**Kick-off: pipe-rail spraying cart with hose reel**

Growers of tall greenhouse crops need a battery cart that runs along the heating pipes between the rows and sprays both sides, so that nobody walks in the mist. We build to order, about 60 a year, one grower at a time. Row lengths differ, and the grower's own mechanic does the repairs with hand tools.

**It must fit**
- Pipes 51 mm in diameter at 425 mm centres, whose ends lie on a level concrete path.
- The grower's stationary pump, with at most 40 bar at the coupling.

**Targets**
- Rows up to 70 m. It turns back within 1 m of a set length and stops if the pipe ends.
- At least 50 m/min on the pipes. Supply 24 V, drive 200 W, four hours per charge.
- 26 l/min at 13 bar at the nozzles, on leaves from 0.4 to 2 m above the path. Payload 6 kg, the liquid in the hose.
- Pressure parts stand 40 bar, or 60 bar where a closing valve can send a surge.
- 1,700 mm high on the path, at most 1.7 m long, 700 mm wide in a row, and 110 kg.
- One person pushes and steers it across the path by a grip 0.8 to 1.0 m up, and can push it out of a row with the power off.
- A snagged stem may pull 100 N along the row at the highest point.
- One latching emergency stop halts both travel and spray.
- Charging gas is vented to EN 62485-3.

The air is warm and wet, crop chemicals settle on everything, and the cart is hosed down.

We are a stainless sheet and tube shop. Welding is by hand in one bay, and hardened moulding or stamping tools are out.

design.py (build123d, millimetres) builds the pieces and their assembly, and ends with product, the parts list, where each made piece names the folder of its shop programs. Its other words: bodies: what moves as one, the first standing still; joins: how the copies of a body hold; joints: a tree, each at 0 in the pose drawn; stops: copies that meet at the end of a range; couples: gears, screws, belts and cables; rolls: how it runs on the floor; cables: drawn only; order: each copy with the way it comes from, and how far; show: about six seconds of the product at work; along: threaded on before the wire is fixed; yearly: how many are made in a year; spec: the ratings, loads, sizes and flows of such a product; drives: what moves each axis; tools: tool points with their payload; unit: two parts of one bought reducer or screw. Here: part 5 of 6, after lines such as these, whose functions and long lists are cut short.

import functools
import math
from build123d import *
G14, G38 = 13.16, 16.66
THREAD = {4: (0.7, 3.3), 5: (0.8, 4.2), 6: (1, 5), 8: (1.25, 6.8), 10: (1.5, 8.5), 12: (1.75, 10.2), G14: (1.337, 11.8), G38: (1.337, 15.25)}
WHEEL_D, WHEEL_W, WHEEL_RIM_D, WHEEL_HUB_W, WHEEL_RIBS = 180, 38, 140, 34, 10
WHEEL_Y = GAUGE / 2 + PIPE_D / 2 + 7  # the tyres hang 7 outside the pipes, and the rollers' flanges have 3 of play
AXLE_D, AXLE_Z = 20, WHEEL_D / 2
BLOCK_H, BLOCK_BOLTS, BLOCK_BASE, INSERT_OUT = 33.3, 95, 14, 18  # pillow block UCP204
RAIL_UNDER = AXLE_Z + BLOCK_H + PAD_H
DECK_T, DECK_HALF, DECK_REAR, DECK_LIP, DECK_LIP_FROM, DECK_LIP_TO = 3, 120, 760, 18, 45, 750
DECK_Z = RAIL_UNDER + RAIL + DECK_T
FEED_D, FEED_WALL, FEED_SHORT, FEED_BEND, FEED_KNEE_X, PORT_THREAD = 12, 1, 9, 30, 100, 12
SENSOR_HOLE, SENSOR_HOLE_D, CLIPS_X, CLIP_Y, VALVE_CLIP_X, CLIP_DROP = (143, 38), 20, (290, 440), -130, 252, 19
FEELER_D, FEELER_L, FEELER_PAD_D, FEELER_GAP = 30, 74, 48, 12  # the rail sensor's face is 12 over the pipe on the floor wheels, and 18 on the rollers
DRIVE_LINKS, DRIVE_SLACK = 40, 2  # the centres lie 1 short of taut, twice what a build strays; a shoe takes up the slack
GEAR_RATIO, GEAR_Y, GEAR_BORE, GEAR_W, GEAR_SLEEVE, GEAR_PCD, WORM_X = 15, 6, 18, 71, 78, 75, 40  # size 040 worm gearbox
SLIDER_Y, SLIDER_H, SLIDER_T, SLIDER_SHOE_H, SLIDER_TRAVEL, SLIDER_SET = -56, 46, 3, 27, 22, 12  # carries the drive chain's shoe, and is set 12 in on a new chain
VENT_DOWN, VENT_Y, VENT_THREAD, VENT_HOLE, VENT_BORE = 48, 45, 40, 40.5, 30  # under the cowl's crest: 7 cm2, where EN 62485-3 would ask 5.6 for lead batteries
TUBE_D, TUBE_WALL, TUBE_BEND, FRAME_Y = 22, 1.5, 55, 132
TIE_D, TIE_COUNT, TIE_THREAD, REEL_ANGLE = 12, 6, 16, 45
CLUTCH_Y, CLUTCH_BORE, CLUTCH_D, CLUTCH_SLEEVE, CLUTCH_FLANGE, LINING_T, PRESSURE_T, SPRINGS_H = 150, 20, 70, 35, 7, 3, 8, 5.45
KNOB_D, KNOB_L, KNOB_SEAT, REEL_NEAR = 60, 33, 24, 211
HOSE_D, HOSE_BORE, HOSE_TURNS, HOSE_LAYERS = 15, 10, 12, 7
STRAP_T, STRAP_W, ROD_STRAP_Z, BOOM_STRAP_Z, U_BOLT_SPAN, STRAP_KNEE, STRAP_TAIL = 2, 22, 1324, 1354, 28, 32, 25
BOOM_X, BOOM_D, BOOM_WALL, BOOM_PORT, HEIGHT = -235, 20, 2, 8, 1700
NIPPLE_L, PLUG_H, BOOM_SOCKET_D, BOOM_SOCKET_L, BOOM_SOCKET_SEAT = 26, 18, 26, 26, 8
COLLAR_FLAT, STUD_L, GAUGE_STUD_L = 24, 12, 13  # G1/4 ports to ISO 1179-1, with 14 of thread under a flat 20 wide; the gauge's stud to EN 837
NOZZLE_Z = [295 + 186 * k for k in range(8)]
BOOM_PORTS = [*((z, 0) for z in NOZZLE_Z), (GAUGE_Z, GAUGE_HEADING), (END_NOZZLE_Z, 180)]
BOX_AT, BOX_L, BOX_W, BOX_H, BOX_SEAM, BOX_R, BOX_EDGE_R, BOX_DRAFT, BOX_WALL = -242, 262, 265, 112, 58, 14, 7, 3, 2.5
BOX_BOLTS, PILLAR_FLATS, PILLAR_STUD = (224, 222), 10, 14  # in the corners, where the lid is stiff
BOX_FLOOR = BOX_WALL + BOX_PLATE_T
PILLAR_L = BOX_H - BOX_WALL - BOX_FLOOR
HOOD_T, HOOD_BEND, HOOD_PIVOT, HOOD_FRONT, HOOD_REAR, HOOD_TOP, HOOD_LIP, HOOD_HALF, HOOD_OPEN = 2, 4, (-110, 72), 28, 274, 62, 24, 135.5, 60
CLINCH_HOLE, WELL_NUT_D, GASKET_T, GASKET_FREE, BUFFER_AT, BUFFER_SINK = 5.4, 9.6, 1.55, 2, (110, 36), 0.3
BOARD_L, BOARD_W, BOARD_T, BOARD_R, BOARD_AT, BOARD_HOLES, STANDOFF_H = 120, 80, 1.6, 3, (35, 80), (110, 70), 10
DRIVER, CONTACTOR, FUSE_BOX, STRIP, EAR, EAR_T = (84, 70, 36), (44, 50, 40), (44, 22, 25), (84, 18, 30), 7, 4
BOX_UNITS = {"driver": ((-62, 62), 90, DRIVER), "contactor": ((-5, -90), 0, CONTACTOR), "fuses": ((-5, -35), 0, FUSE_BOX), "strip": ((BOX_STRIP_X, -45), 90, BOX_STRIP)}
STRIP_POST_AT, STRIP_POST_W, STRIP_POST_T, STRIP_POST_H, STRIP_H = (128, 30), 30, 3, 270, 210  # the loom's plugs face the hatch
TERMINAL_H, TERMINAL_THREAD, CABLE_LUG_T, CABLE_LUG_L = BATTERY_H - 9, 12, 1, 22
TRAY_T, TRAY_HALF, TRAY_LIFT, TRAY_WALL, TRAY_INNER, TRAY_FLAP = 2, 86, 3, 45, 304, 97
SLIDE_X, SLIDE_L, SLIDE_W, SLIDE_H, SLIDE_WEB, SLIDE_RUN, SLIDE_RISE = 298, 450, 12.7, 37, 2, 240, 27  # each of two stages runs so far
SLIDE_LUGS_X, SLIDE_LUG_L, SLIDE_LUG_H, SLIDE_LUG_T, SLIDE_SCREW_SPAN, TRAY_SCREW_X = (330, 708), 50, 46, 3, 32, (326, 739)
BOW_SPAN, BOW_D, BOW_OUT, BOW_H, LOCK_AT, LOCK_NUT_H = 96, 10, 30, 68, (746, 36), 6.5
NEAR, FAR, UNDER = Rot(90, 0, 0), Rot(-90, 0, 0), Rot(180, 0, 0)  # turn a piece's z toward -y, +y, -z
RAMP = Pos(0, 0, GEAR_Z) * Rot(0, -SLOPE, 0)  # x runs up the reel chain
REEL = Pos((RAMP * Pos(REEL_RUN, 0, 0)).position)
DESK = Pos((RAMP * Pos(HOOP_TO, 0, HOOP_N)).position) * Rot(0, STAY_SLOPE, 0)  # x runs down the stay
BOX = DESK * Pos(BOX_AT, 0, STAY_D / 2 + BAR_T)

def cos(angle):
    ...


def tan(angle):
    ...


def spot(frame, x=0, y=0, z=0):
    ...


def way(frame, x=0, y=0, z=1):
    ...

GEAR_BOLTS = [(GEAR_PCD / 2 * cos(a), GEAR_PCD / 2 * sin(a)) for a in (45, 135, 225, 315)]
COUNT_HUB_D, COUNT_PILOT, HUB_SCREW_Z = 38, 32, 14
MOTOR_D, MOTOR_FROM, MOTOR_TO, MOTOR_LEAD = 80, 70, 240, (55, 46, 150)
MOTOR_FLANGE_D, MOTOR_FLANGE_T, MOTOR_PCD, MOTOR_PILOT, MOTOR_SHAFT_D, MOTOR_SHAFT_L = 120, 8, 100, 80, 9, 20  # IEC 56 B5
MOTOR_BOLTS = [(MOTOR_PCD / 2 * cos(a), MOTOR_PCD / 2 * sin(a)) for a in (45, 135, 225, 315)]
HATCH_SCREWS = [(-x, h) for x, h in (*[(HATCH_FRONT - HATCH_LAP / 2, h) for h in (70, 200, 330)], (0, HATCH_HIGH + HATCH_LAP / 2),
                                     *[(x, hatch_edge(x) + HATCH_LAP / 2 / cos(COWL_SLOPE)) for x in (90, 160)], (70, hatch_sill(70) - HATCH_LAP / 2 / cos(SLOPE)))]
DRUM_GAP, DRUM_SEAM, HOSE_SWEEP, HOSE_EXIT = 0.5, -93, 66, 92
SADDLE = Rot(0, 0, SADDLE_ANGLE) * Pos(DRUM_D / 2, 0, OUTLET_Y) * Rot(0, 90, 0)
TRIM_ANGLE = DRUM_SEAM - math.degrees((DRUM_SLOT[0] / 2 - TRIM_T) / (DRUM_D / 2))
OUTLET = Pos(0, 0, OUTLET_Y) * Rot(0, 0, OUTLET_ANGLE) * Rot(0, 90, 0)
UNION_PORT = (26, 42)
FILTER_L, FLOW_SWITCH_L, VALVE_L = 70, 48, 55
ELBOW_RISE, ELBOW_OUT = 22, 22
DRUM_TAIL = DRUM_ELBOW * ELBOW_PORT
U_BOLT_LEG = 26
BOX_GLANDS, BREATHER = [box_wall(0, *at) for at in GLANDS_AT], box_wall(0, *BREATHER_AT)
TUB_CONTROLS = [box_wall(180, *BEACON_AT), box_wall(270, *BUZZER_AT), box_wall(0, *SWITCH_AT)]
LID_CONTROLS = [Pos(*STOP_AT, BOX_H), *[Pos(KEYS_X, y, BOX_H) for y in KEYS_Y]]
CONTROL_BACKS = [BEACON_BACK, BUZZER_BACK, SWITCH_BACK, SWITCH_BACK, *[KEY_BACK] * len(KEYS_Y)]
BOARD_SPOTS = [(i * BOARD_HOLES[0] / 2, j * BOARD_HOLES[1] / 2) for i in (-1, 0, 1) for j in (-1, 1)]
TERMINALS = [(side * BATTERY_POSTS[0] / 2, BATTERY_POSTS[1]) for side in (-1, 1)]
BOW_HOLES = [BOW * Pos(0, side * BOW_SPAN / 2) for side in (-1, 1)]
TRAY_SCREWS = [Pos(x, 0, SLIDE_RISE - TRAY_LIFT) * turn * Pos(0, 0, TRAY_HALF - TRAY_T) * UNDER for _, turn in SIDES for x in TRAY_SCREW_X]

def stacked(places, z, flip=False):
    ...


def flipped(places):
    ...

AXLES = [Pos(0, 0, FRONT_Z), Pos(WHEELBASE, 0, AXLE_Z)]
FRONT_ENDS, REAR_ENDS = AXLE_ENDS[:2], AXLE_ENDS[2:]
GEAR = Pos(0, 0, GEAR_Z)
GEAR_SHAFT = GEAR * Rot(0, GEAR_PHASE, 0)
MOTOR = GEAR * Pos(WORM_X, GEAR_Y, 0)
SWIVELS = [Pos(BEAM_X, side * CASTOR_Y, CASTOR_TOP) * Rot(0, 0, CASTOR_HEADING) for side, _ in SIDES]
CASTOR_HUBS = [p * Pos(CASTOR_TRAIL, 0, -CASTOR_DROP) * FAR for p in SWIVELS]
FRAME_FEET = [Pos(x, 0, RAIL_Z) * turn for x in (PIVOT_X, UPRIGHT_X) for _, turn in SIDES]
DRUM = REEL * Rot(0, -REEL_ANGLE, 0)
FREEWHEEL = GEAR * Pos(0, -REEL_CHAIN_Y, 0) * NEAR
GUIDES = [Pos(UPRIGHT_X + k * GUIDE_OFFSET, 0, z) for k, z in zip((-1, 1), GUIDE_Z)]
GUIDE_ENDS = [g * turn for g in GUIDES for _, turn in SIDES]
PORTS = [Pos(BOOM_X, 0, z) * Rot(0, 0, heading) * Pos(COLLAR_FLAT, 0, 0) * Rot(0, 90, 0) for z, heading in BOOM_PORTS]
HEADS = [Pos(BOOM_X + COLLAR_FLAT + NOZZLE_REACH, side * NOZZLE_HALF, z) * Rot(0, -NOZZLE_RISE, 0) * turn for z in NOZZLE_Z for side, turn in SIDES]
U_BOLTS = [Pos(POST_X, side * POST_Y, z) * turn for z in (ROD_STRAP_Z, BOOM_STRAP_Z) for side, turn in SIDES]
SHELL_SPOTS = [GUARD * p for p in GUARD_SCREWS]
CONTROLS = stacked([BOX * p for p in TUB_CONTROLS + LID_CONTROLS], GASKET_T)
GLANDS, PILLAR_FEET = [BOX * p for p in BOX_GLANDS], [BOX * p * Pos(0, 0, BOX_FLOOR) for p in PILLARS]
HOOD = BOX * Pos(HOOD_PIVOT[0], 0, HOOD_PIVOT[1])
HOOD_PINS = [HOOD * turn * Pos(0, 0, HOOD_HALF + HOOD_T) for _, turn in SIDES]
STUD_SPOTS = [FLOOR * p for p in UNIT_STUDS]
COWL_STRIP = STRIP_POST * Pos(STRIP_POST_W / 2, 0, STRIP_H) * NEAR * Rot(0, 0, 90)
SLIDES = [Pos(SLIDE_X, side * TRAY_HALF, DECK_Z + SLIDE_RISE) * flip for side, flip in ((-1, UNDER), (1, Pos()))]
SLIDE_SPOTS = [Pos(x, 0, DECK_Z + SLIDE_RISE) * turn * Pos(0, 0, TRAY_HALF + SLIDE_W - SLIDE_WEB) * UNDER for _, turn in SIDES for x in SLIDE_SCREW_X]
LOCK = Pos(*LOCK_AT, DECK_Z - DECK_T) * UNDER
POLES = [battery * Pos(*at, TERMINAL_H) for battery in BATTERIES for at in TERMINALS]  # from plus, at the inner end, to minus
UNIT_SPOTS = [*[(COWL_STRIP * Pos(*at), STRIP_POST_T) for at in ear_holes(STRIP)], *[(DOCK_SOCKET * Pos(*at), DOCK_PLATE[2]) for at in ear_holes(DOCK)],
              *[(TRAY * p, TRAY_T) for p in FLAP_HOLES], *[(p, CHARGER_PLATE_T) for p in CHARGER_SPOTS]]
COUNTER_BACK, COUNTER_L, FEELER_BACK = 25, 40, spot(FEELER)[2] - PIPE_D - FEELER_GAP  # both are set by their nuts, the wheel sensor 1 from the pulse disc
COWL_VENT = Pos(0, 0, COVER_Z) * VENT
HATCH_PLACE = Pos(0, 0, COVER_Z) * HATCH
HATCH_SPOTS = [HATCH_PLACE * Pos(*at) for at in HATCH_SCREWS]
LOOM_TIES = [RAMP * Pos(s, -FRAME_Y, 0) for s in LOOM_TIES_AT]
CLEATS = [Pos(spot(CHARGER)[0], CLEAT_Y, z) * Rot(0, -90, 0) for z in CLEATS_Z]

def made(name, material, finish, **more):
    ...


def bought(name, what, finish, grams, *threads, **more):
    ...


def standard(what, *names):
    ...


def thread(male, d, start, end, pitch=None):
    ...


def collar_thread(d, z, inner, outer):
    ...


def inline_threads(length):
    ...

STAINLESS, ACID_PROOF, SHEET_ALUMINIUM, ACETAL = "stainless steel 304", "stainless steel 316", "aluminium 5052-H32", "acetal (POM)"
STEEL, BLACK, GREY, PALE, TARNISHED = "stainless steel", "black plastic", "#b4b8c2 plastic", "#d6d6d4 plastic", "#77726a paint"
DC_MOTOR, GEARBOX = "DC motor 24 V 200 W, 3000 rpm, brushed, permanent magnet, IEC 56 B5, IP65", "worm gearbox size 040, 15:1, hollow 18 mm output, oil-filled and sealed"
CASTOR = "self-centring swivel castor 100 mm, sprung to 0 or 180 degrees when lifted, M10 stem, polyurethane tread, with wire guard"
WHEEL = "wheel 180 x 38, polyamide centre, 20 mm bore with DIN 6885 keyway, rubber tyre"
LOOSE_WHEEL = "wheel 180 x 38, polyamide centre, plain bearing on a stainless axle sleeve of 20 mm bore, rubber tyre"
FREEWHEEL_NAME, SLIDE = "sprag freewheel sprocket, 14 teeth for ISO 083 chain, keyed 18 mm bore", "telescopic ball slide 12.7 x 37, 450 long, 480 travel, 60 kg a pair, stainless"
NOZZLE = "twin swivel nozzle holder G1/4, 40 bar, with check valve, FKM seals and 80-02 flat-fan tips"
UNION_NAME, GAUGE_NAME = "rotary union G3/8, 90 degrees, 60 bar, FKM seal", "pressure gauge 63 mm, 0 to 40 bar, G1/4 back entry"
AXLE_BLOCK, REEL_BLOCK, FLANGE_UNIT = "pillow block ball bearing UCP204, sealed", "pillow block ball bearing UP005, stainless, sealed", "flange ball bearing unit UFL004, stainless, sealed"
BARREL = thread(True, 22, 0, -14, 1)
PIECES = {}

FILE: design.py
for entry in (
    *[made(name, STAINLESS, STEEL) for name in (
        "Deck", "Rail", "Bearing pad", "Front pad", "Castor beam", "Frame stub", "Nose rim", "Rod bracket", "Rod foot", "Gearbox plate", "Bearing plate", "Post socket", "Counter bracket", "Feeler bracket", "Front feeler",
        "Chain shield", "Slot tab", "Box bar", "Pulse hub", "Axle spacer", "Gear shaft", "Battery tray", "Battery strap", "Guard spacer", "Handle", "Reel hoop", "Upright", "Tube eye", "Cross rod", "Bearing seat",
        "Guard lug", "Drag lug", "Roller lug", "Stay lug", "Charger plate", "Hose roller", "Roller axle", "Clutch hub", "Reel sprocket", "Pressure plate", "Post", "Front rod",
        "Rod strap", "Boom strap", "Stay bridge", "Stay", "Valve bracket", "Strip post", "Slide lug", "Socket plate", "Shoe slider")],
    made("Pulse disc", "stainless steel 430", STEEL), made("Drive roller", "PA6", BLACK), made("Roller tread", "TPU", "#2b2b2b rubber"),
    made("Axle", "stainless steel 420", STEEL), made("Chain pan", "PA12", BLACK), made("Hatch lid", SHEET_ALUMINIUM, "#b4b8c2 paint"),
    *[made(name, ACID_PROOF, STEEL) for name in ("Deck boss", "Feed pipe", "Reel shaft", "Reel outlet", "Boom", "Boom socket", "Boom collar")],
    *[made(name, SHEET_ALUMINIUM, "aluminium") for name in ("Reel flange", "Drum", "Box plate", "Guard back")],
    *[made(name, "aluminium 6061-T6", "aluminium") for name in ("Reel hub", "Tie rod", "Saddle rod")],
    *[made(name, ACETAL, BLACK) for name in ("Rail roller", "Roller bush", "Chain shoe", "Boom clamp")],
    made("Cover", "HDPE", GREY), made("Chain guard", "ASA", GREY), made("Box tub", "ASA", PALE), made("Box shell", "ASA", PALE), made("Hood", "PC", "#dcdcde plastic"),
    made("Cover seal", "foam", "black rubber"), made("Hatch seal", "foam", "black rubber"), made("Friction ring", "phenolic laminate", "#5a3a22 plastic"), made("Control board", "FR4", "green plastic"),
    made("Drag pad", ACETAL, BLACK),

    bought("Gearbox", GEARBOX, "aluminium", 1450, *[thread(False, 6, (x, GEAR_W / 2, z), (x, GEAR_W / 2 - 12, z)) for x, z in GEAR_BOLTS],
           *[thread(False, 6, (WORM_X + x, y, MOTOR_FROM), (WORM_X + x, y, MOTOR_FROM - MOTOR_FLANGE_T)) for x, y in MOTOR_BOLTS]),
    bought("Worm wheel", GEARBOX, "bronze", 550), bought("Worm", GEARBOX, "blackened steel", 170),
    bought("Motor stator", DC_MOTOR, "black paint", 2400), bought("Motor rotor", DC_MOTOR, "copper", 1200),
    bought("Drive sprocket", "sprocket 14 teeth for ISO 083 chain, finished 20 mm bore with keyway", "zinc steel", 190, collar_thread(6, HUB_SCREW_Z, AXLE_D / 2, COUNT_HUB_D / 2)),
    bought("Freewheel", FREEWHEEL_NAME, "zinc steel", 150), bought("Freewheel hub", FREEWHEEL_NAME, STEEL, 60),
    bought("Drive chain", f"roller chain ISO 083, nickel plated, {DRIVE_LINKS} links", "blackened steel", 220), bought("Reel chain", "roller chain ISO 083, nickel plated, 122 links", "blackened steel", 680),
    bought("Axle bearing", AXLE_BLOCK, "#24382f paint", 560), bought("Axle insert", AXLE_BLOCK, STEEL, 90, collar_thread(5, INSERT_OUT - 4, 10, 15)),
    bought("Reel bearing", REEL_BLOCK, STEEL, 230), bought("Reel insert", REEL_BLOCK, STEEL, 90, collar_thread(5, CLUTCH_Y - FRAME_Y - 4, 12.5, 17.5)),
    bought("Shaft bearing", FLANGE_UNIT, STEEL, 160), bought("Shaft insert", FLANGE_UNIT, STEEL, 60, collar_thread(5, 12, 10, 15)),
    bought("Wheel", WHEEL, BLACK, 190), bought("Tyre", WHEEL, "black rubber", 410),
    bought("Rear wheel", LOOSE_WHEEL, BLACK, 185), bought("Rear tyre", LOOSE_WHEEL, "black rubber", 410), bought("Wheel sleeve", LOOSE_WHEEL, STEEL, 47),
    bought("Slide outer", SLIDE, STEEL, 270), bought("Slide middle", SLIDE, STEEL, 230),
    bought("Slide inner", SLIDE, STEEL, 130, *[thread(False, 4, (x - SLIDE_X, 0, 0), (x - SLIDE_X, SLIDE_WEB, 0)) for x in TRAY_SCREW_X]),
    bought("Drawer bow", "bow handle 96 x 35, M5, stainless", STEEL, 85, *[thread(False, 5, (0, side * BOW_SPAN / 2, 0), (0, side * BOW_SPAN / 2, 12)) for side in (-1, 1)]),
    bought("Drawer nut", "hexagon weld nut DIN 929 M8, stainless", STEEL, 6, thread(False, 8, 0, LOCK_NUT_H), material=STAINLESS),
    bought("Castor head", CASTOR, "zinc steel", 120, thread(True, 10, 0, 13)), bought("Castor fork", CASTOR, "zinc steel", 340),
    bought("Castor wheel", CASTOR, "#c9c6c0 plastic", 90), bought("Castor tyre", CASTOR, "#7a3f34 plastic", 90),
    bought("Weld nut", "hexagon weld nut DIN 929 M10, stainless", STEEL, 10, thread(False, 10, 0, 8), material=STAINLESS),
    *[bought(name, "hexagon weld nut DIN 929 M6, stainless", STEEL, 3, thread(False, 6, 0, 5), material=STAINLESS) for name in ("Slider nut", "Pan nut")],
    bought("Tab nut", "hexagon weld nut DIN 929 M5, stainless", STEEL, 2, thread(False, 5, 0, 4), material=STAINLESS),
    bought("Hub key", "parallel key DIN 6885 A 6x6x18", STEEL, 5), bought("Wheel key", "parallel key DIN 6885 A 6x6x80", STEEL, 22), *[bought(name, "parallel key DIN 6885 A 6x6x50", STEEL, 14) for name in ("Gearbox key", "Roller key")],
    bought("Freewheel key", "parallel key DIN 6885 A 6x6x16", STEEL, 4), bought("Reel key", "parallel key DIN 6885 A 8x7x28", STEEL, 12),
    bought("Wheel washer", "shaft end washer 8.4 x 32 x 2.5, stainless", STEEL, 15), bought("Shaft washer", "shaft end washer 6.4 x 25 x 2, stainless", STEEL, 7),
    bought("Pan washer", "large washer ISO 7093 M6, stainless", STEEL, 3), bought("Castor shim", "large washer ISO 7093 M10, stainless", STEEL, 12),
    bought("Hub cap", "domed push-on cap for a 32 mm washer, stainless", STEEL, 6, material=STAINLESS),
    bought("Disc springs", "disc spring stack, 4 x DIN 2093 25 x 12.2 x 0.9, stainless", STEEL, 11),
    bought("Clutch bush", "sintered bronze bush 35 x 40 x 8.5, dry, with graphite", "bronze", 17, material="sintered bronze"),
    bought("Hood washer", "wave spring washer DIN 137 B M5, stainless", STEEL, 0.4),
    bought("Clutch knob", "star knob 60 mm with M12 through bush", BLACK, 70, thread(False, 12, 0, KNOB_SEAT)),
    bought("Drag plunger", "spring plunger M12 with 8 mm stainless pin, 40 N", STEEL, 35, thread(True, 12, 10, 60)),
    *[bought(name, "knurled knob 28 mm with M8 x 15 stud", BLACK, 18, thread(True, 8, 0, -15)) for name in ("Roller knob", "Drawer knob")],
    bought("Rod clip", "pipe clip DIN 3016 for 22 mm tube, 15 wide, stainless", STEEL, 20, material=STAINLESS), bought("Hose saddle", "pipe saddle for 15 mm, two holes, stainless", STEEL, 9, material=STAINLESS),
    bought("Edge trim", "self-adhesive U edge trim for 2 mm sheet, 50 long", "black rubber", 1, material="rubber EPDM"),
    bought("Box pillar", "hexagon spacer M6 x 105, male and female, nickel-plated brass", STEEL, 72, thread(True, 6, 0, -PILLAR_STUD), thread(False, 6, PILLAR_L, PILLAR_L - PORT_THREAD)),
    bought("Box seal", "push-on edge seal of soft closed-cell EPDM foam for 2.5 mm edges, pad 6.5 x 9, 1.03 m, joined to a ring", "#b9b9b6 rubber", 22, material="foam"),
    bought("Vent", "hooded vent plug M40, 7 cm2 free", GREY, 30, thread(True, VENT_THREAD, 0, -12, 1.5)), bought("Vent nut", "gland nut M40x1.5", GREY, 8, thread(False, VENT_THREAD, 0, 6, 1.5)),
    bought("Breather", "pressure-equalising membrane plug M12, IP68", "#8d939c plastic", 3, thread(True, 12, 0, -10, 1.5)), bought("Breather nut", "gland nut M12x1.5", BLACK, 1, thread(False, 12, 0, 5, 1.5)),
    bought("U bolt", "U-bolt M6 for 22 mm tube, stainless", STEEL, 20, *[thread(True, 6, (x, 0, U_BOLT_LEG), (x, 0, 6)) for x in (-U_BOLT_SPAN / 2, U_BOLT_SPAN / 2)]),
    bought("Tube cap", "ribbed insert for 22 x 1.5 tube", "#4a4a4c plastic", 2, material="TPE"), bought("Rail cap", "ribbed insert for 30 x 30 x 2 tube", BLACK, 4, material="TPE"),
    bought("Cover spacer", "spacer 5.3 x 10 x 3, polyamide", BLACK, 0.2), bought("Battery pad", "self-adhesive EPDM foam tape 30 x 6", "black rubber", 8, material="foam"),
    bought("Cable clip", "self-adhesive stand-off cable clip", BLACK, 3), bought("Cable cleat", "self-adhesive stand-off clip for 10 mm cable", BLACK, 3),
    bought("Loom tie", "cable tie 4.6 x 200, stainless", STEEL, 2, flexible=True),
    bought("Rivet nut", "rivet nut M5, knurled, stainless", STEEL, 2, thread(False, 5, -1, 12), set=True),
    bought("Post grommet", "grommet 22 x 28", "black rubber", 4, material="rubber EPDM"),
    bought("Loom grommet", "oval blind grommet 68 x 30", "black rubber", 6, material="rubber EPDM"),
    bought("Lead grommet", "grommet 4 x 10", "black rubber", 1, material="rubber EPDM"),
    bought("Deck grommet", "grommet 14 x 20", "black rubber", 2, material="rubber EPDM"), bought("Hood buffer", "self-adhesive rubber buffer 18 x 18", "#c8c8c8 rubber", 4, material="rubber EPDM"),
    *[bought(name, "sealing washer " + sizes, "black rubber", 0.3, material="rubber EPDM") for name, sizes in (
        ("Shell washer", "4.2 x 9 x 2"), ("Lid washer", "6.2 x 12 x 2"), ("Floor washer", "6.2 x 12 x 3"),
        ("Breather gasket", "12 x 16 x 2"), ("Control gasket", "22 x 28 x 2"), ("Gland gasket", "20 x 24 x 2"))],
    bought("Well nut", "rubber well nut M5", "black rubber", 2, thread(False, 5, 0, -12), material="rubber EPDM"),

    # The pump gives 40 bar at most. The valve takes 1.5 s to shut, three times the wave's way down the hose and back, so its surge adds under 12 bar: all before it is rated 60
    bought("Hose", "spray hose 10 x 15, 60 bar, 80 m", "black rubber", 10500, material="rubber NBR", tube=HOSE_D),
    bought("Link hose", "spray hose 10 x 15, 60 bar, 0.5 m", "black rubber", 70, material="rubber NBR", tube=HOSE_D),
    bought("Hose coupling", "quick coupling plug for 10 mm hose, 60 bar", "brass", 40),
    bought("Hose tail", "swivelling hose tail G3/8 x 10, barbed, with crimp ferrule, 60 bar", "brass", 30, thread(True, G38, 0, -10)),
    bought("Union rotor", UNION_NAME, STEEL, 70, thread(True, G38, 0, -10)),
    bought("Union body", UNION_NAME, "brass", 300, thread(False, G38, (UNION_PORT[0], 0, UNION_PORT[1]), (UNION_PORT[0] - 11, 0, UNION_PORT[1]))),
    bought("Filter", "Y strainer G3/8, 80 mesh, 60 bar", "brass", 220, *inline_threads(FILTER_L)),
    bought("Solenoid valve", "solenoid valve 2/2 normally closed G3/8, with damped closing, 60 bar, 24 V 10 W, IP65", "brass", 420, *inline_threads(VALVE_L)),
    bought("Flow switch", "flow switch G3/8 with reed contact, 40 bar, 24 V, IP65", "brass", 190, *inline_threads(FLOW_SWITCH_L)),
    bought("Elbow", "female elbow G3/8, 60 bar", "brass", 80, thread(False, G38, 0, PORT_THREAD), thread(False, G38, (0, ELBOW_OUT, ELBOW_RISE), (0, ELBOW_OUT - 11, ELBOW_RISE))),
    bought("Foot nipple", "union nipple G3/8, 40 bar", "brass", 70, thread(True, G38, 0, -10), thread(True, G38, NIPPLE_L, NIPPLE_L + 10)),
    bought("Boom plug", "hexagon plug G3/8, stainless", STEEL, 55, thread(True, G38, 0, -10)),
    bought("Nozzle body", NOZZLE, TARNISHED, 80, thread(True, G14, 0, -STUD_L)), bought("Nozzle head", NOZZLE, "#45423c paint", 45), bought("Nozzle tip", NOZZLE, "#e0c050 plastic", 1),
    bought("End nozzle", "end-wall nozzle holder G1/4 with blind cap, 40 bar", STEEL, 80, thread(True, G14, 0, -STUD_L)),
    bought("Gauge", GAUGE_NAME, "#3c3c3e paint", 180, thread(True, G14, 0, -GAUGE_STUD_L)), bought("Gauge dial", GAUGE_NAME, "white plastic", 8),

    bought("Battery", "lithium iron phosphate battery 12.8 V 40 Ah, with protection circuit for 50 A and two in series, recessed M6 terminals", "#2e3033 plastic", 5700,
           *[thread(False, 6, (*at, TERMINAL_H), (*at, TERMINAL_H - TERMINAL_THREAD - 1)) for at in TERMINALS]),
    bought("Cable lug", "ring lug M6 for 4 mm2", "zinc steel", 3, material="copper"), bought("Battery link", "sleeved copper link 16 x 1, M6, 47 between holes", "copper", 8, material="copper"),
    bought("Terminal boot", "insulating cap for an M6 terminal bolt", "black rubber", 2, material="rubber EPDM"),
    *[bought(name, "self-aligning drawer connector, 2 poles, 50 A, finger-safe", BLACK, 35) for name in ("Drawer plug", "Drawer socket")],
    bought("Motor driver", "reversing PWM motor driver 24 V 40 A with regenerative braking, potted in its heat sink; when the supply is cut it shorts the motor for 2 s, then leaves it open", "#30343a paint", 280),
    bought("Contactor", "DC contactor 24 V 50 A, coil 3 W with diode", BLACK, 160), bought("Fuse box", "blade fuse box with 10 A and 5 A fuses", BLACK, 50),
    bought("Main fuse", "covered fuse holder with 30 A MIDI fuse", BLACK, 30),
    bought("Terminal strip", "plug-in terminal strip, 11 ways, 32 A, with keyed plugs", "#9a9a96 plastic", 70),
    bought("Box strip", "plug-in terminal strip, 16 ways, 32 A, with keyed plugs", "#9a9a96 plastic", 100),
    bought("Charger", "lithium iron phosphate battery charger 230 V to 29.2 V 6 A, IP65, double insulated (class II), with fused mains inlet and a drive-inhibit contact that opens while mains is plugged in", "white paint", 1500),
    bought("Wheel sensor", "inductive proximity switch M8, flush, 2 mm, 24 V PNP, IP67", STEEL, 15, thread(True, 8, 0, COUNTER_L, 1)),
    bought("Rail sensor", "inductive proximity switch M30, non-flush, 40 mm, 24 V PNP, IP67", "#33332f paint", 150, thread(True, FEELER_D, 0, FEELER_L, 1.5)),
    bought("Rail sensor nut", "sensor nut M30x1.5", TARNISHED, 17, thread(False, FEELER_D, 0, 5, 1.5)),
    bought("Beacon", "LED warning lamp 24 V 2 W, on a 22 mm stud with flying leads, IP65", "#c8501e plastic", 50, BARREL), bought("Buzzer", "buzzer 24 V 0.5 W, 22 mm mounting, IP65", "#8d939c plastic", 25, BARREL),
    bought("Stop button", "emergency stop button, latching, 22 mm, 24 V 6 A, IP65", "#c0281e plastic", 60, BARREL), bought("Main switch", "rotary main switch 22 mm, 24 V 10 A, IP65", BLACK, 50, BARREL),
    bought("Key button", "push button 22 mm, 24 V, IP65", STEEL, 25, BARREL), bought("Ring nut", "mounting nut M22x1", BLACK, 3, thread(False, 22, 0, 4, 1)),
    bought("Display", "LCD 16 x 2 with I2C input in a sealed bezel, 5 V", "#2f4a3c plastic", 55), bought("Display gasket", "flat gasket 40 x 112 x 2 for the display's bezel", "black rubber", 8, material="rubber EPDM"),
    bought("Gland", "cable gland M20, IP68", BLACK, 12, thread(True, 20, 0, -9, 1.5)), bought("Gland nut", "gland nut M20x1.5", BLACK, 3, thread(False, 20, 0, 5, 1.5)),

    standard("ISO4017 M10x30", "Bearing bolt"), standard("ISO4017 M8x40", "Frame bolt", "Stay bolt"), standard("ISO4017 M8x25", "Flange bolt"),
    standard("ISO4762 M8x20", "Reel bearing screw"), standard("ISO4762 M6x16", "Gearbox screw", "Motor screw", "Shaft screw", "Rod bolt", "Pan screw", "Slider screw"), standard("ISO4017 M6x12", "Terminal bolt"),
    standard("ISO4762 M5x16", "Guard screw", "Shoe screw"), standard("ISO4762 M4x16", "Display screw"), standard("ISO4762 M4x12", "Unit screw"),
    standard("ISO7380 M8x20", "Wheel screw"), standard("ISO7380 M6x35", "Clamp bolt"), standard("ISO7380 M6x16", "Tie screw"), standard("ISO7380 M6x12", "Hub screw", "Lid screw"),
    standard("ISO7380 M5x20", "Hood screw"), standard("ISO7380 M5x16", "Hatch screw", "Cover screw"), standard("ISO7380 M5x12", "Bow screw", "Saddle screw"), standard("ISO7380 M5x8", "Tab screw"),
    standard("ISO7380 M4x8", "Shell screw"), standard("ISO7380 M4x5", "Slide screw"), standard("ISO7380 M3x8", "Board screw"),
    standard("ISO4026 M6x8", "Hub set screw", "Post set screw"), standard("ISO4026 M5x5", "Insert set screw"),
    standard("ISO7040 M8", "Flange nut", "Stay nut"), standard("ISO7040 M6", "U bolt nut", "Mast nut", "Strap nut"), standard("ISO10511 M4", "Unit nut"),
    standard("ISO4035 M12", "Knob lock nut", "Drag lock nut"), standard("ISO4035 M8x1", "Wheel sensor nut"),
    standard("ISO7089 M10", "Bearing washer"), standard("ISO7089 M8", "Reel bearing washer"), standard("ISO7089 M6", "Gearbox washer", "Slider washer"), standard("ISO7089 M5", "Shoe washer"),
    standard("CLINCH M4", "Clinch nut"), standard("STANDOFF M3x10", "Standoff"), standard("STUD M4x12", "Unit stud"), standard("STUD M6x16", "Strap stud"),
):
    PIECES.update(entry)


def n(name, *numbers):
    """Names of copies: n("Rail", 1, 2), or n("Rail", range(1, 3))."""
    return [f"{name}-{k}" for number in numbers for k in ([number] if isinstance(number, int) else number)]


def first(name, count):
    return n(name, range(1, count + 1))


def pairs(*names):
    return [copy for name in names for copy in first(name, 2)]

def one(*names):
    return [f"{name}-1" for name in names]


# ---------------------------------------------------------------- Bodies, joints and joins

def axle_body(k):
    ends = (2 * k - 1, 2 * k)
    on_ends = ("Axle insert", "Insert set screw", "Axle spacer", "Wheel washer", "Wheel screw", "Hub cap")
    return [*n("Axle", k), *n("Hub key", k), *n("Hub set screw", k), *[copy for name in on_ends for copy in n(name, ends)]]


def slide(name, on, **after):
    return {"name": name, "type": "slide", "on": on, "moves": name, "at": spot(SLIDES[name == "far slide"]), "axis": (1, 0, 0), "range": [0, SLIDE_RUN],
            "after": {"drawer knob": UNLOCKED, **{stage.replace("_", " "): run for stage, run in after.items()}}}


def hinge(name, on, place, axis=(0, 1, 0), **more):
    return {"name": name, "type": "hinge", "on": on, "moves": name, "at": spot(place), "axis": axis, **more}


UNLOCKED = 6 * 360  # the knob's stud has left its hole in the tray
NOZZLES = [f"{side} nozzle {k + 1}" for k in range(len(NOZZLE_Z)) for side in ("near", "far")]
BODIES = {
    "frame": ["Deck-1"],
    "front axle": [*axle_body(1), "Drive sprocket-1", *pairs("Wheel key", "Drive roller", "Roller tread", "Wheel", "Tyre")],
    "rear axle": [*axle_body(2), "Pulse hub-1", "Pulse disc-1", *pairs("Roller key", "Rail roller", "Wheel sleeve")],
    **{f"{side} rear wheel": n("Rear wheel", k) + n("Rear tyre", k) for k, side in ((1, "near"), (2, "far"))},
    "gear shaft": [*one("Gear shaft", "Worm wheel", "Gearbox key", "Freewheel key", "Freewheel hub", "Shaft insert"), "Hub key-3", "Drive sprocket-2", "Hub set screw-3", "Insert set screw-5",
                   *first("Shaft washer", 2), *first("Shaft screw", 2)],
    "freewheel": ["Freewheel-1"],
    "motor rotor": ["Motor rotor-1", "Worm-1"],
    "reel": [*one("Reel shaft", "Reel outlet", "Drum", "Hose", "Clutch hub", "Clutch bush", "Pressure plate", "Disc springs", "Clutch knob", "Knob lock nut", "Union rotor"), "Hub key-4", "Hose tail-3",
             *one("Elbow", "Saddle rod", "Hose saddle", "Edge trim"), *pairs("Reel key", "Reel flange", "Reel hub", "Reel insert", "Friction ring", "Saddle screw"), *n("Insert set screw", 6, 7),
             *first("Hub screw", 8), *first("Tie rod", TIE_COUNT - 1), *first("Tie screw", 2 * TIE_COUNT)],
    "slip clutch": ["Reel sprocket-1"],
    **{f"{side} castor": n("Castor fork", k) for k, side in ((1, "near"), (2, "far"))},
    **{f"{side} castor wheel": n("Castor wheel", k) + n("Castor tyre", k) for k, side in ((1, "near"), (2, "far"))},
    **{f"{level} hose roller": n("Hose roller", k) + n("Roller bush", 2 * k - 1, 2 * k) for k, level in ((1, "upper"), (2, "lower"))},
    **{name: n("Nozzle head", k) + n("Nozzle tip", k) for k, name in enumerate(NOZZLES, 1)},
    "hood": ["Hood-1"],
    "drawer knob": ["Drawer knob-1"], "near slide": ["Slide middle-1"], "far slide": ["Slide middle-2"],
    "drawer": [*one("Battery tray", "Battery strap", "Battery pad", "Battery link", "Drawer bow", "Drawer plug", "Main fuse"), *first("Terminal bolt", 4), *first("Terminal boot", 4),
               *pairs("Slide inner", "Battery", "Cable lug", "Strap stud", "Strap nut", "Bow screw"), *n("Slide screw", range(9, 13)), *n("Unit screw", range(5, 9)), *n("Unit nut", range(5, 9))],
}
JOINTS = [
    hinge("front axle", "frame", AXLES[0]), hinge("rear axle", "frame", AXLES[1]), hinge("gear shaft", "frame", GEAR), hinge("motor rotor", "frame", MOTOR, (0, 0, 1)), hinge("reel", "frame", REEL),
    # Freewheel ring, reel sprocket and rear wheels turn on shafts that have the same axis; their angles are counted from the frame
    hinge("freewheel", "frame", FREEWHEEL), hinge("slip clutch", "frame", REEL, holds_by=["Friction ring-2", "Reel sprocket-1"]),
    *[hinge(f"{side} rear wheel", "frame", place) for side, place in zip(("near", "far"), stacked(REAR_ENDS, WHEEL_Y + WHEEL_W / 2))],
    *[hinge(f"{side} castor", "frame", place, (0, 0, 1), holds_by=[f"Castor head-{k}", f"Castor fork-{k}"]) for k, side, place in zip((1, 2), ("near", "far"), SWIVELS)],
    *[hinge(f"{side} castor wheel", f"{side} castor", place, way(place)) for side, place in zip(("near", "far"), CASTOR_HUBS)],
    *[hinge(f"{level} hose roller", "frame", place) for level, place in zip(("upper", "lower"), GUIDES)],
    *[hinge(name, "frame", place, holds_by=[f"Nozzle head-{k + 1}", f"Nozzle body-{k // 2 + 1}"]) for k, (name, place) in enumerate(zip(NOZZLES, HEADS))],
    hinge("hood", "frame", HOOD, (0, -1, 0), range=[0, HOOD_OPEN], holds_by=["Well nut-1", "Hood-1"]),  # wave washers press it on the rubber
    {"name": "drawer knob", "type": "screw", "on": "frame", "moves": "drawer knob", "at": spot(LOCK), "axis": way(LOCK), "pitch": THREAD[8][0], "range": [0, 2 * UNLOCKED], "comes_out": True},
    slide("near slide", "frame"), slide("far slide", "frame", near_slide=SLIDE_RUN), slide("drawer", "near slide", near_slide=SLIDE_RUN, far_slide=SLIDE_RUN),
]


def joined(kind, to, *copies):
    return [[copy, to, kind] for copy in copies]


# All welds are TIG; the frames are pickled afterwards.
# Screws without a lock nut go in with medium threadlocker, and pipe threads with anaerobic sealant; neither is listed as a join
JOINS = [
    *joined("weld", "Deck-1", *pairs("Rail", "Post socket", "Pan nut"), *first("Slide lug", 4),
            *one("Deck boss", "Nose rim", "Gearbox plate", "Bearing plate", "Counter bracket", "Chain shield", "Tab nut", "Strip post", "Socket plate", "Drawer nut")),
    *joined("weld", "Rail-1", *one("Front pad", "Bearing pad", "Castor beam", "Feeler bracket"), *n("Frame stub", 1, 3)),
    *joined("weld", "Rail-2", "Front pad-2", "Bearing pad-2", *one("Castor beam", "Valve bracket"), *n("Frame stub", 2, 4)),
    *joined("weld", "Castor beam-1", *first("Weld nut", 2), "Rod bracket-1", "Front feeler-1"),
    *joined("weld", "Feed pipe-1", *first("Deck boss", 2)), ["Deck boss-2", "Valve bracket-1", "weld"], *joined("weld", "Shoe slider-1", *pairs("Slider nut")),
    *joined("weld", "Handle-1", "Reel hoop-1", *first("Upright", 2), *first("Tube eye", 2)),
    *joined("weld", "Reel hoop-1", *first("Bearing seat", 2), *first("Guard lug", 2), *one("Cross rod", "Drag lug", "Stay lug")),
    *joined("weld", "Upright-1", "Tube eye-3", *n("Roller lug", 1, 3), "Charger plate-1"),
    *joined("weld", "Upright-2", "Tube eye-4", *n("Roller lug", 2, 4), "Charger plate-1"),
    *joined("weld", "Stay-1", "Tube eye-5", "Stay bridge-1", *first("Box bar", 2)),
    *joined("weld", "Boom-1", "Boom socket-1", *first("Boom collar", len(BOOM_PORTS))), ["Boom socket-2", f"Boom collar-{len(BOOM_PORTS)}", "weld"],
    ["Rod foot-1", "Rod bracket-1", "weld"], ["Rod clip-1", "Front rod-1", "clamp"], ["Pulse disc-1", "Pulse hub-1", "weld"], ["Reel outlet-1", "Reel shaft-1", "weld"],
    ["Hose-1", "Hose tail-3", "crimp"], *joined("crimp", "Link hose-1", *first("Hose tail", 2)),
    *joined("press", "Hose roller-1", *n("Roller bush", 1, 2)), *joined("press", "Hose roller-2", *n("Roller bush", 3, 4)),
    *joined("press", "Box plate-1", *first("Standoff", len(BOARD_SPOTS)), *first("Unit stud", len(STUD_SPOTS))), *joined("press", "Guard back-1", *pairs("Clinch nut")),
    *joined("press", "Battery tray-1", *pairs("Strap stud")), *[[f"Terminal boot-{k}", f"Terminal bolt-{k}", "press"] for k in range(1, 5)],
    *[[f"Roller tread-{k}", f"Drive roller-{k}", "overmould"] for k in (1, 2)],
    *joined("stake", "Cover-1", *first("Rivet nut", 4 + len(HATCH_SCREWS))),
    ["Tube cap-1", "Post-1", "press"], ["Tube cap-2", "Post-2", "press"], ["Tube cap-3", "Front rod-1", "press"], *joined("press", "Reel hoop-1", *n("Tube cap", 4, 5)),
    *joined("press", "Rail-1", *n("Rail cap", 1, 3)), *joined("press", "Rail-2", *n("Rail cap", 2, 4)), *[[f"Hub cap-{k}", f"Wheel washer-{k}", "press"] for k in range(1, 5)],
    ["Box seal-1", "Box tub-1", "press"], *joined("glue", "Charger plate-1", *pairs("Cable cleat")),
    *joined("glue", "Box shell-1", *first("Hood buffer", 2)), *joined("glue", "Deck-1", "Cover seal-1", *n("Cable clip", 1, 2, 5, 6, 7)),
    ["Hatch seal-1", "Hatch lid-1", "glue"], ["Battery pad-1", "Battery strap-1", "glue"], ["Cable clip-3", "Feeler bracket-1", "glue"], ["Cable clip-4", "Rail-2", "glue"], ["Edge trim-1", "Drum-1", "glue"],
    *joined("tie", "Handle-1", *first("Loom tie", len(LOOM_TIES))),
    # Within the bought units, a bezel holds the dial and a cap nut each tip
    ["Gauge dial-1", "Gauge-1", "press"],
    *[[f"Nozzle tip-{k}", f"Nozzle head-{k}", "press"] for k in range(1, len(NOZZLES) + 1)],
]

# ---------------------------------------------------------------- Order of assembly

X, Y, Z = Vector(1, 0, 0), Vector(0, 1, 0), Vector(0, 0, 1)
UP_RAMP, OFF_RAMP, DOWN_STAY, OFF_STAY = (Vector(way(frame, *axis)) for frame in (RAMP, DESK) for axis in ((1, 0, 0), (0, 0, 1)))
KEY_SIDE = Vector(way(GEAR_SHAFT, 1, 0, 0))
WINDOW = Vector(way(DRUM * FAR * Rot(0, 0, DRUM_SEAM), 1, 0, 0))


def put(copies, comes_from, travel):
    return {"put": [copies] if isinstance(copies, str) else copies, "from": tuple(comes_from), "travel": travel}


def along(name, places, travel, start=1):
    """Each copy comes in along its own place's z."""
    return [put(f"{name}-{k}", way(place), travel) for k, place in enumerate(places, start)]


def moved(copies, *moves):
    return {"put": [copies] if isinstance(copies, str) else copies, "path": [tuple(move) for move in moves]}


def laid(copy, how):
    return {"put": [copy], "in_place": how}


def group(name, base, *steps):
    return {"group": name, "steps": [{"put": [base]}, *steps]}


def axle_steps(k, hub):
    ends = list(zip((2 * k - 1, 2 * k), (-Y, Y)))
    name = ("front", "rear")[k - 1] + " axle set"
    return [
        group(name, f"Axle-{k}", put(f"Hub key-{k}", X, 20), put(hub, -Y, 280), put(f"Hub set screw-{k}", -X, 20),
              *[put([f"Axle bearing-{e}", f"Axle insert-{e}"], out, 240) for e, out in ends], put(n("Insert set screw", 2 * k - 1, 2 * k), -X, 60)),
        put("@" + name, -Z, 120), put(n("Bearing washer", range(4 * k - 3, 4 * k + 1)), -Z, 60), put(n("Bearing bolt", range(4 * k - 3, 4 * k + 1)), -Z, 80),
    ]


def wheel_steps(k, out):
    side = 2 - k % 2
    key_name, roller, wheel = ("Wheel key", "@tyred roller ", ("Wheel", "Tyre")) if k < 3 else ("Roller key", "Rail roller-", ("Wheel sleeve", "Rear wheel", "Rear tyre"))
    return [put(f"Axle spacer-{k}", out, 200), put(f"{key_name}-{side}", X, 20), put(f"{roller}{side}", out, 120),
            put([f"{name}-{side}" for name in wheel], out, 60), put(f"Wheel washer-{k}", out, 20), put(f"Wheel screw-{k}", out, 30), put(f"Hub cap-{k}", out, 15)]


def unit_screws(*numbers):
    """Each with its nut from behind."""
    return [step for k in numbers for step in (put(f"Unit screw-{k}", way(UNIT_SPOTS[k - 1][0]), 60), put(f"Unit nut-{k}", way(UNIT_SPOTS[k - 1][0], z=-1), 15))]


def control_steps(start, *copies):
    return [step for k, copy in enumerate(copies, start) for step in (
        put(f"Control gasket-{k}", way(CONTROLS[k - 1]), 10), put(copy, way(CONTROLS[k - 1]), 60), put(f"Ring nut-{k}", way(CONTROLS[k - 1], z=-1), CONTROL_BACKS[k - 1] - 3))]


ORDER = [
    # Chassis
    {"put": ["Deck-1"]},
    *[group(f"rail {k}", f"Rail-{k}", put(n("Frame stub", k, k + 2), out, 80), put([f"Front pad-{k}", f"Bearing pad-{k}"], -Z, 30)) for k, out in ((1, -Y), (2, Y))],
    put("@rail 1", -Z, 60), put("@rail 2", -Z, 60), put("Valve bracket-1", -Z, 30),
    group("feed", "Feed pipe-1", put("Deck boss-1", -X, 20), put("Deck boss-2", Y, 20)), put("@feed", -Z, 70),
    put("Nose rim-1", -X, 180),
    group("beam", "Castor beam-1", put("Weld nut-1", -Y, 40), put("Weld nut-2", Y, 40), put("Rod bracket-1", -X, 30), put("Rod foot-1", Z, 30), put("Front feeler-1", -Z, 30)), put("@beam", -Z, 80),
    put(one("Counter bracket", "Feeler bracket", "Chain shield", "Drawer nut"), -Z, 80), put([*pairs("Post socket", "Pan nut"), *first("Slide lug", 4)], Z, 30),
    put(one("Gearbox plate", "Bearing plate", "Tab nut", "Strip post", "Socket plate"), Z, 80),
    put(first("Rail cap", 2), -X, 10), put(n("Rail cap", 3, 4), X, 15),
    # Running gear
    put(pairs("Castor shim"), -Z, 20), *[put([f"Castor {part}-{k}" for part in ("head", "fork", "wheel", "tyre")], -Z, 30) for k in (1, 2)],
    *axle_steps(1, "Drive sprocket-1"),
    moved("Wheel sensor-1", Y * 30, -Z * 120), put("Wheel sensor nut-1", -Y, 30), put("Wheel sensor nut-2", Y, 30),
    group("pulse wheel", "Pulse hub-1", put("Pulse disc-1", -Y, 10)), *axle_steps(2, "@pulse wheel"),
    put("Rail sensor-1", Z, 55), put("Rail sensor nut-1", -Z, 45), put("Rail sensor nut-2", Z, 35),
    put("Rail sensor-2", Z, 70), put("Rail sensor nut-3", -Z, 60), put("Rail sensor nut-4", Z, 20),
    # Drive. Each chain is laid round its sprockets and closed by a joining link
    moved(one("Gearbox", "Worm wheel", "Worm"), -Y * 6, Z * 130), put(first("Gearbox washer", 4), Y, 20), put(first("Gearbox screw", 4), Y, 25),
    put("Drive sprocket-2", X, 150),
    group("keyed shaft", "Gear shaft-1", put(["Hub key-3", "Gearbox key-1"], KEY_SIDE, 20)), put("@keyed shaft", -Y, 180),
    put("Hub set screw-3", -KEY_SIDE, 12), put("Shaft washer-2", Y, 20), put("Shaft screw-2", Y, 25),
    put(["Shaft bearing-1", "Shaft insert-1"], -Y, 110), put(first("Flange bolt", 2), -Y, 35), put(first("Flange nut", 2), Y, 14), put("Insert set screw-5", -X, 30),
    laid("Drive chain-1", "wound"),
    group("slider", "Shoe slider-1", put(pairs("Slider nut"), Z, 10), put("Chain shoe-2", Y, 20), put(n("Shoe washer", 3, 4), -Y, 10), put(n("Shoe screw", 3, 4), -Y, 25)),
    moved("@slider", X * SLIDER_SET, Z * 5, X * 70, Z * 250), put(pairs("Slider washer"), -Z, 20), put(pairs("Slider screw"), -Z, 25),
    put(one("Motor stator", "Motor rotor"), Z, 40), put(first("Motor screw", 4), Z, 30), put("Chain pan-1", -Z, 130), put(first("Pan washer", 2), -Z, 20), put(first("Pan screw", 2), -Z, 25),
    # Valve, plugs, battery drawer and posts
    put("Flow switch-1", Z, 20), put("Solenoid valve-1", Z, 20), put("Hose tail-2", Z, 20),
    put("Terminal strip-1", Y, 20), put("Drawer socket-1", X, 20), *unit_screws(1, 2, 3, 4), put(one("Deck grommet", "Lead grommet"), Z, 20), put(first("Cable clip", 7), -Z, 20),
    *[put([f"Slide {member}-{k}" for member in ("outer", "middle", "inner")], Z, 60) for k in (1, 2)], *along("Slide screw", SLIDE_SPOTS, 20),
    group("tray", "Battery tray-1", put(pairs("Strap stud"), -Z, 20), put("Drawer bow-1", X, 20), *along("Bow screw", flipped(BOW_HOLES), 20), put(one("Drawer plug", "Main fuse"), -X, 20), *unit_screws(5, 6, 7, 8)),
    moved("@tray", X * 15, Z * 200), *along("Slide screw", TRAY_SCREWS, 20, 9), put("Drawer knob-1", -Z, 25),
    put("Battery-1", Z, 200), put("Battery-2", Z, 200), put([*pairs("Cable lug"), "Battery link-1"], Z, 20), put(first("Terminal bolt", 4), Z, 25), put(first("Terminal boot", 4), Z, 20),
    group("strap", "Battery strap-1", put("Battery pad-1", -Z, 170)), put("@strap", Z, 200), put(pairs("Strap nut"), Z, 200),
    put(first("Post", 2), Z, 80), put(first("Post set screw", 2), -X, 20),
    # Cover
    put("Cover seal-1", Z, 1420), put(first("Cover spacer", 4), Z, 20), put("Slot tab-1", -Y, 30), put("Tab screw-1", Z, 15),
    group("cover", "Cover-1", put(first("Rivet nut", 4), -Z, 20), *along("Rivet nut", HATCH_SPOTS, 20, 5), put("Loom grommet-1", -Y, 15),
          put("Vent-1", way(COWL_VENT), 20), put("Vent nut-1", way(COWL_VENT, z=-1), 12)), put("@cover", Z, 1420),
    put(first("Cover screw", 4), -Z, 25), put(first("Post grommet", 2), Z, 860),
    # Upper frame
    group("upper frame", "Handle-1", put(first("Tube eye", 2), -UP_RAMP, 20), put(first("Upright", 2), -Z, 30), put(n("Tube eye", 3, 4), -Z, 20), put("Reel hoop-1", OFF_RAMP, 30),
          put("Cross rod-1", OFF_RAMP, 30), put([*first("Bearing seat", 2), *first("Guard lug", 2), "Drag lug-1"], OFF_RAMP, 30), put("Stay lug-1", -OFF_STAY, 20),
          put(first("Roller lug", 2), -X, 20), put([*n("Roller lug", 3, 4), "Charger plate-1"], X, 20),
          put(n("Tube cap", 4, 5), -UP_RAMP, 15), put(["Charger-1", *pairs("Cable cleat")], X, 20), *unit_screws(9, 10, 11, 12)),
    moved("@upper frame", UP_RAMP * 150, Z * 400), *along("Frame bolt", FRAME_FEET, 50),
    *[group(f"tyred roller {k}", f"Drive roller-{k}", put(f"Roller tread-{k}", out, 60)) for k, out in ((1, -Y), (2, Y))],
    *[step for k, out in enumerate((-Y, Y, -Y, Y), 1) for step in wheel_steps(k, out)],
    *[step for k, out in ((1, -X), (2, X)) for step in (
        group(f"hose roller {k}", f"Hose roller-{k}", put(f"Roller bush-{2 * k - 1}", -Y, 30), put(f"Roller bush-{2 * k}", Y, 30), put(f"Roller axle-{k}", Y, 270)), put(f"@hose roller {k}", out, 40))],
    *along("Roller knob", GUIDE_ENDS, 25),
    # Reel. The tails come crimped on their hoses and are screwed in with them, and the hose's end is laid under its saddle
    *[group(f"flange {k}", f"Reel flange-{k}", put(f"Reel hub-{k}", out, 40), put(n("Hub screw", range(4 * k - 3, 4 * k + 1)), -out, 20)) for k, out in ((1, -Y), (2, Y))],
    group("reel", "Reel shaft-1", put(first("Reel key", 2), way(DRUM, 1, 0, 0), 20), *[put(copy, way(DRUM * FAR * OUTLET), 20) for copy in ("Reel outlet-1", "Elbow-1")],
          put("@flange 1", -Y, 140), put([*first("Tie rod", TIE_COUNT - 1), "Saddle rod-1"], Y, 30),
          put(first("Tie screw", TIE_COUNT), -Y, 40), put("Drum-1", Y, 250), put("@flange 2", Y, 80), put(n("Tie screw", range(TIE_COUNT + 1, 2 * TIE_COUNT + 1)), Y, 40),
          put(["Reel bearing-1", "Reel insert-1"], -Y, 100), put(["Reel bearing-2", "Reel insert-2"], Y, 40), put(n("Insert set screw", 6, 7), way(DRUM, -1, 0, 0), 30)),
    moved("@reel", OFF_RAMP * 60, Z * 500), put(first("Reel bearing washer", 4), OFF_RAMP, 60), put(first("Reel bearing screw", 4), OFF_RAMP, 60), moved("Drag pad-1", Y * 30, OFF_RAMP * 300), put("Drag lock nut-1", OFF_RAMP, 300), put("Drag plunger-1", Y, 70), put("Drag lock nut-2", Y, 20),
    put(["Union rotor-1", "Union body-1"], Y, 20), put("Filter-1", -UP_RAMP, 20), put("Hose tail-1", -UP_RAMP, 20), laid("Link hose-1", "threaded"),
    moved("Edge trim-1", Vector(way(DRUM * FAR * Rot(0, 0, TRIM_ANGLE), 0, 1, 0)) * 10, WINDOW * 250), moved("Hose tail-3", Vector(way(DRUM * FAR * DRUM_TAIL)) * 12, way(DRUM * FAR, -45, -10, 0), WINDOW * 300),
    put("Hose saddle-1", way(DRUM * FAR * SADDLE), 20), put(pairs("Saddle screw"), way(DRUM * FAR * SADDLE), 20), laid("Hose-1", "wound"), put("Hose coupling-1", X, 50),
    # Reel drive
    group("guard back", "Guard back-1", *along("Clinch nut", flipped(SHELL_SPOTS), 10), put("Chain shoe-1", -Y, 20), put(first("Shoe washer", 2), Y, 10), put(first("Shoe screw", 2), Y, 25)),
    put(first("Guard spacer", 2), -Y, 20), put("@guard back", -Y, 90), put(first("Guard screw", 2), -Y, 30),
    put("Hub key-4", way(DRUM, 1, 0, 0), 20), *[put(copy, -Y, 70) for copy in ("Clutch hub-1", "Clutch bush-1", "Friction ring-1", "Reel sprocket-1", "Friction ring-2", "Pressure plate-1", "Disc springs-1")],
    put("Freewheel key-1", KEY_SIDE, 20), *[put(copy, -Y, 40) for copy in (one("Freewheel hub", "Freewheel"), "Shaft washer-1", "Shaft screw-1")],
    laid("Reel chain-1", "wound"), put("Chain guard-1", -Y, 80), *[step for name in ("Shell washer", "Shell screw") for step in along(name, SHELL_SPOTS, 15)],
    put("Clutch knob-1", -Y, 40), put("Knob lock nut-1", -Y, 20),
    # Boom and mast
    group("boom", "Boom-1", *[put(f"Boom collar-{k}", Z, HEIGHT - BOOM_PORTS[k - 1][0]) for k in sorted(range(1, len(BOOM_PORTS) + 1), key=lambda k: BOOM_PORTS[k - 1][0])],
          put("Boom socket-1", -Z, 20), put("Boom socket-2", Z, 20),
          *[put([f"Nozzle body-{k}", *n("Nozzle head", 2 * k - 1, 2 * k), *n("Nozzle tip", 2 * k - 1, 2 * k)], X, 20) for k in range(1, len(NOZZLE_Z) + 1)],
          put(["Gauge-1", "Gauge dial-1"], way(PORTS[-2]), 20), put("End nozzle-1", -X, 20), put("Boom plug-1", Z, 20)),
    put("Foot nipple-1", Z, 20), moved("@boom", Z * 15, -X * 100),
    put("Rod strap-1", -Y, 40), put("Rod strap-2", Y, 40),
    group("stay", "Stay-1", put("Stay bridge-1", -X, 20), put("Tube eye-5", DOWN_STAY, 20), put(first("Box bar", 2), OFF_STAY, 20)), put("@stay", Z, 300), put("Stay bolt-1", OFF_STAY, 50), moved("Stay nut-1", -OFF_STAY * 15, Y * 50, Z * 200),
    *along("U bolt", flipped(U_BOLTS[:2]), 30), *[put(n("U bolt nut", 2 * k - 1, 2 * k), way(U_BOLTS[k - 1]), 20) for k in (1, 2)],
    group("front rod", "Front rod-1", put("Rod clip-1", Z, 180), put("Tube cap-3", Z, 20)), put("@front rod", Z, 40), put("Rod bolt-1", -Y, 25), put("Mast nut-1", Y, 20),
    put("Boom strap-1", -Y, 30), put("Boom strap-2", Y, 30), *along("U bolt", flipped(U_BOLTS[2:]), 30, 3), *[put(n("U bolt nut", 2 * k - 1, 2 * k), way(U_BOLTS[k - 1]), 20) for k in (3, 4)],
    put("Boom clamp-1", Y, 20), put("Boom clamp-2", -Y, 20), put(first("Clamp bolt", 2), -Y, 50), put(n("Mast nut", 2, 3), Y, 20), put(first("Tube cap", 2), Z, 20),
    # Control box
    group("box floor", "Box plate-1", put([*first("Standoff", len(BOARD_SPOTS)), *first("Unit stud", len(STUD_SPOTS))], -OFF_STAY, 20),
          put(one("Control board", "Motor driver", "Contactor", "Fuse box", "Box strip"), OFF_STAY, 30), put([*first("Board screw", len(BOARD_SPOTS)), *n("Unit nut", range(13, 21))], OFF_STAY, 50)),
    put(first("Floor washer", 4), OFF_STAY, 10), put("Box tub-1", OFF_STAY, 30), put("@box floor", OFF_STAY, 80), put(first("Box pillar", 4), OFF_STAY, 80), *control_steps(1, *one("Beacon", "Buzzer", "Main switch")),
    *along("Gland gasket", GLANDS, 10), *along("Gland", GLANDS, 20), *along("Gland nut", flipped(GLANDS), 12),
    *[put(copy, way(BOX * BREATHER), 15) for copy in one("Breather gasket", "Breather")], put("Breather nut-1", way(BOX * BREATHER, z=-1), 7), put("Box seal-1", OFF_STAY, 70),
    group("box lid", "Box shell-1", *control_steps(4, "Stop button-1", *first("Key button", 4)), *[put(copy, OFF_STAY, 25) for copy in one("Display gasket", "Display")],
          put(n("Shell washer", 3, 4), OFF_STAY, 20), put(pairs("Display screw"), OFF_STAY, 25), put(n("Unit nut", 21, 22), -OFF_STAY, 20),
          put("Well nut-1", -Y, 20), put("Well nut-2", Y, 20), put(first("Hood buffer", 2), OFF_STAY, 20)),
    put("@box lid", OFF_STAY, 70), put(first("Lid washer", 4), OFF_STAY, 15), put(first("Lid screw", 4), OFF_STAY, 20),
    put("Hood-1", OFF_STAY, 90), *along("Hood washer", HOOD_PINS, 10), *along("Hood screw", HOOD_PINS, 25),
    # The loom is tied on, and plugged in through the hatch
    *[laid(tie, "tied") for tie in first("Loom tie", len(LOOM_TIES))],
    *along("Cover spacer", HATCH_SPOTS, 10, 5), group("hatch", "Hatch lid-1", put("Hatch seal-1", -Y, 10)), put("@hatch", way(HATCH_PLACE), 100), *along("Hatch screw", HATCH_SPOTS, 20),
]

# ---------------------------------------------------------------- Wiring
# Power rail, 24 V 30 A: two batteries in series > 30 A fuse > drawer plug > cowl strip > loom (2 x 4 mm2) > contactor > driver (40 A) > loom (2 x 2.5 mm2) > motor (11 A rated, 28 A peak).
# Control rail, 24 V 5 A: the contactor's live post > 5 A fuse > main switch > control board, and from there through the stop button to the contactor's coil and the valve.
#   The stop button therefore drops the contactor and shuts the valve; the driver then brakes the motor to rest, and lets it go, so that the cart can be pushed.
#   The coil's lead also runs through the charger's inhibit contact (2 x 0.5 mm2 in its cable): with the mains lead in, the cart can't start.
# Charging, 24 V 6 A: charger > its cable (2 x 1.5 mm2) > box strip > 10 A fuse > the contactor's live post > batteries.
# The box strip's 16 ways: 1 to 11 take the loom's cores, as the cowl strip's 11 do (BAT+, BAT-, M+, M-, SAFE, VALVE, +24V, GND, WHEEL, RAIL, FLOW); 12 to 15 the charger's cable
#   (CHARGER+ to its fuse, CHARGER- bridged to BAT-, INHIBIT to the contactor's coil, COIL to the board); 16 the fused control feed to the board (BATTERY).
#   GND, the return of the board, the sensors and the signals, is bridged to BAT- at this strip, and nowhere else.
# Logic rail, 5 V 0.1 A, from the board's switching converter (1 A, 0.1 W of loss): controller, base resistors, display, keys.
# The board's outputs go to the driver (PWM, direction), contactor (0.13 A), beacon and buzzer. Seven cores of 0.5 mm2 in the loom serve the valve (0.4 A),
# wheel sensor, rail sensors and flow switch. The drive has no holding brake.
# The rail sensors are in series: the front one's output feeds the other through a crimped joint at the cowl strip, so RAIL drops when either loses its pipe.
# The controller holds the way out to 55 m/min, and heeds RAIL once it has come on, which it must within the first metre of each run.
# The controller turns the cart at the set row length, and creeps over the last 2 m; it stops it when the pipe is lost, or when the pulses lag the driver's setting, as against an obstacle.
# Pressure is let off the hose by opening the valve with the pump stopped; the gauge then shows it fall.


def lead(d, colour, *corners, on="frame"):
    """A cable in straight runs, with bends of 3.3 diameters."""
    points = [Vector(p) for p in corners]
    runs = [(b - a).normalized() for a, b in zip(points, points[1:])]
    through = [(points[0], runs[0])]
    for corner, before, after in zip(points[1:], runs, runs[1:]):
        cut = 3.3 * d * tan(before.get_angle(after) / 2)
        through += [(corner - before * cut, before), (corner + after * cut, after)]
    through.append((points[-1], runs[-1]))
    return {"d": d, "finish": f"{colour} rubber", "through": [[on, tuple(p), tuple(run)] for p, run in through]}


def box_lead(d, colour, *corners):
    return lead(d, colour, *[spot(BOX, *p) for p in corners])


CLIP_Z, VALVE_CLIP_Z, STRIP_Z = DECK_Z - DECK_T - CLIP_DROP, RAIL_UNDER - CLIP_DROP, DECK_Z + STRIP_H
STRIP_FRONT, STRIP_REAR = (spot(COWL_STRIP)[0] + side * STRIP[1] / 2 for side in (-1, 1))
FLAP_X, LEAD_Z, CLEAT_X = TRAY_INNER - 15, spot(POLES[0])[2] + 3.5, spot(CLEATS[0], z=-CLIP_DROP)[0]
BOARD_TOP = BOX_WALL + STANDOFF_H + BOARD_T
CORES = ("red", -1.25), ("black", 1.25)
# Sockets on the control board, from its middle: JST XH, each with its own number of ways, so that no lead fits another's
SOCKETS = {"loom": (-26, -31), "switch": (44, -22), "stop": (44, 18), "display": (-24, 31), "keys": (24, 31), "signals": (-46, -12)}
SIGNAL_PAIR = 3.75  # the beacon's and the buzzer's two ways lie either side of an empty one


def socket(name, z=BOARD_TOP, dx=0, dy=0):
    return BOARD_AT[0] + SOCKETS[name][0] + dx, BOARD_AT[1] + SOCKETS[name][1] + dy, z


def side_of(name, side, y, z):
    """On the front (-1) or rear (1) face of a unit in the box."""
    (x, _), turn, size = BOX_UNITS[name]
    return x + side * size[bool(turn)] / 2, y, z


def top_of(name, x, y, height):
    """Rises from a unit in the box to that height."""
    return [(x, y, BOX_FLOOR + BOX_UNITS[name][2][2]), (x, y, height)]


def gland_run(k, out):
    """From the box's strip, straight out through a gland."""
    depth = (spot(BOX_GLANDS[k])[0] - side_of("strip", 1, 0, 0)[0]) / cos(BOX_DRAFT)
    return [spot(GLANDS[k], z=z) for z in (-depth, out)]


def back_of(k, further=0, aside=0):
    return spot((TUB_CONTROLS + LID_CONTROLS)[k], x=aside, z=GASKET_T - CONTROL_BACKS[k] - further)
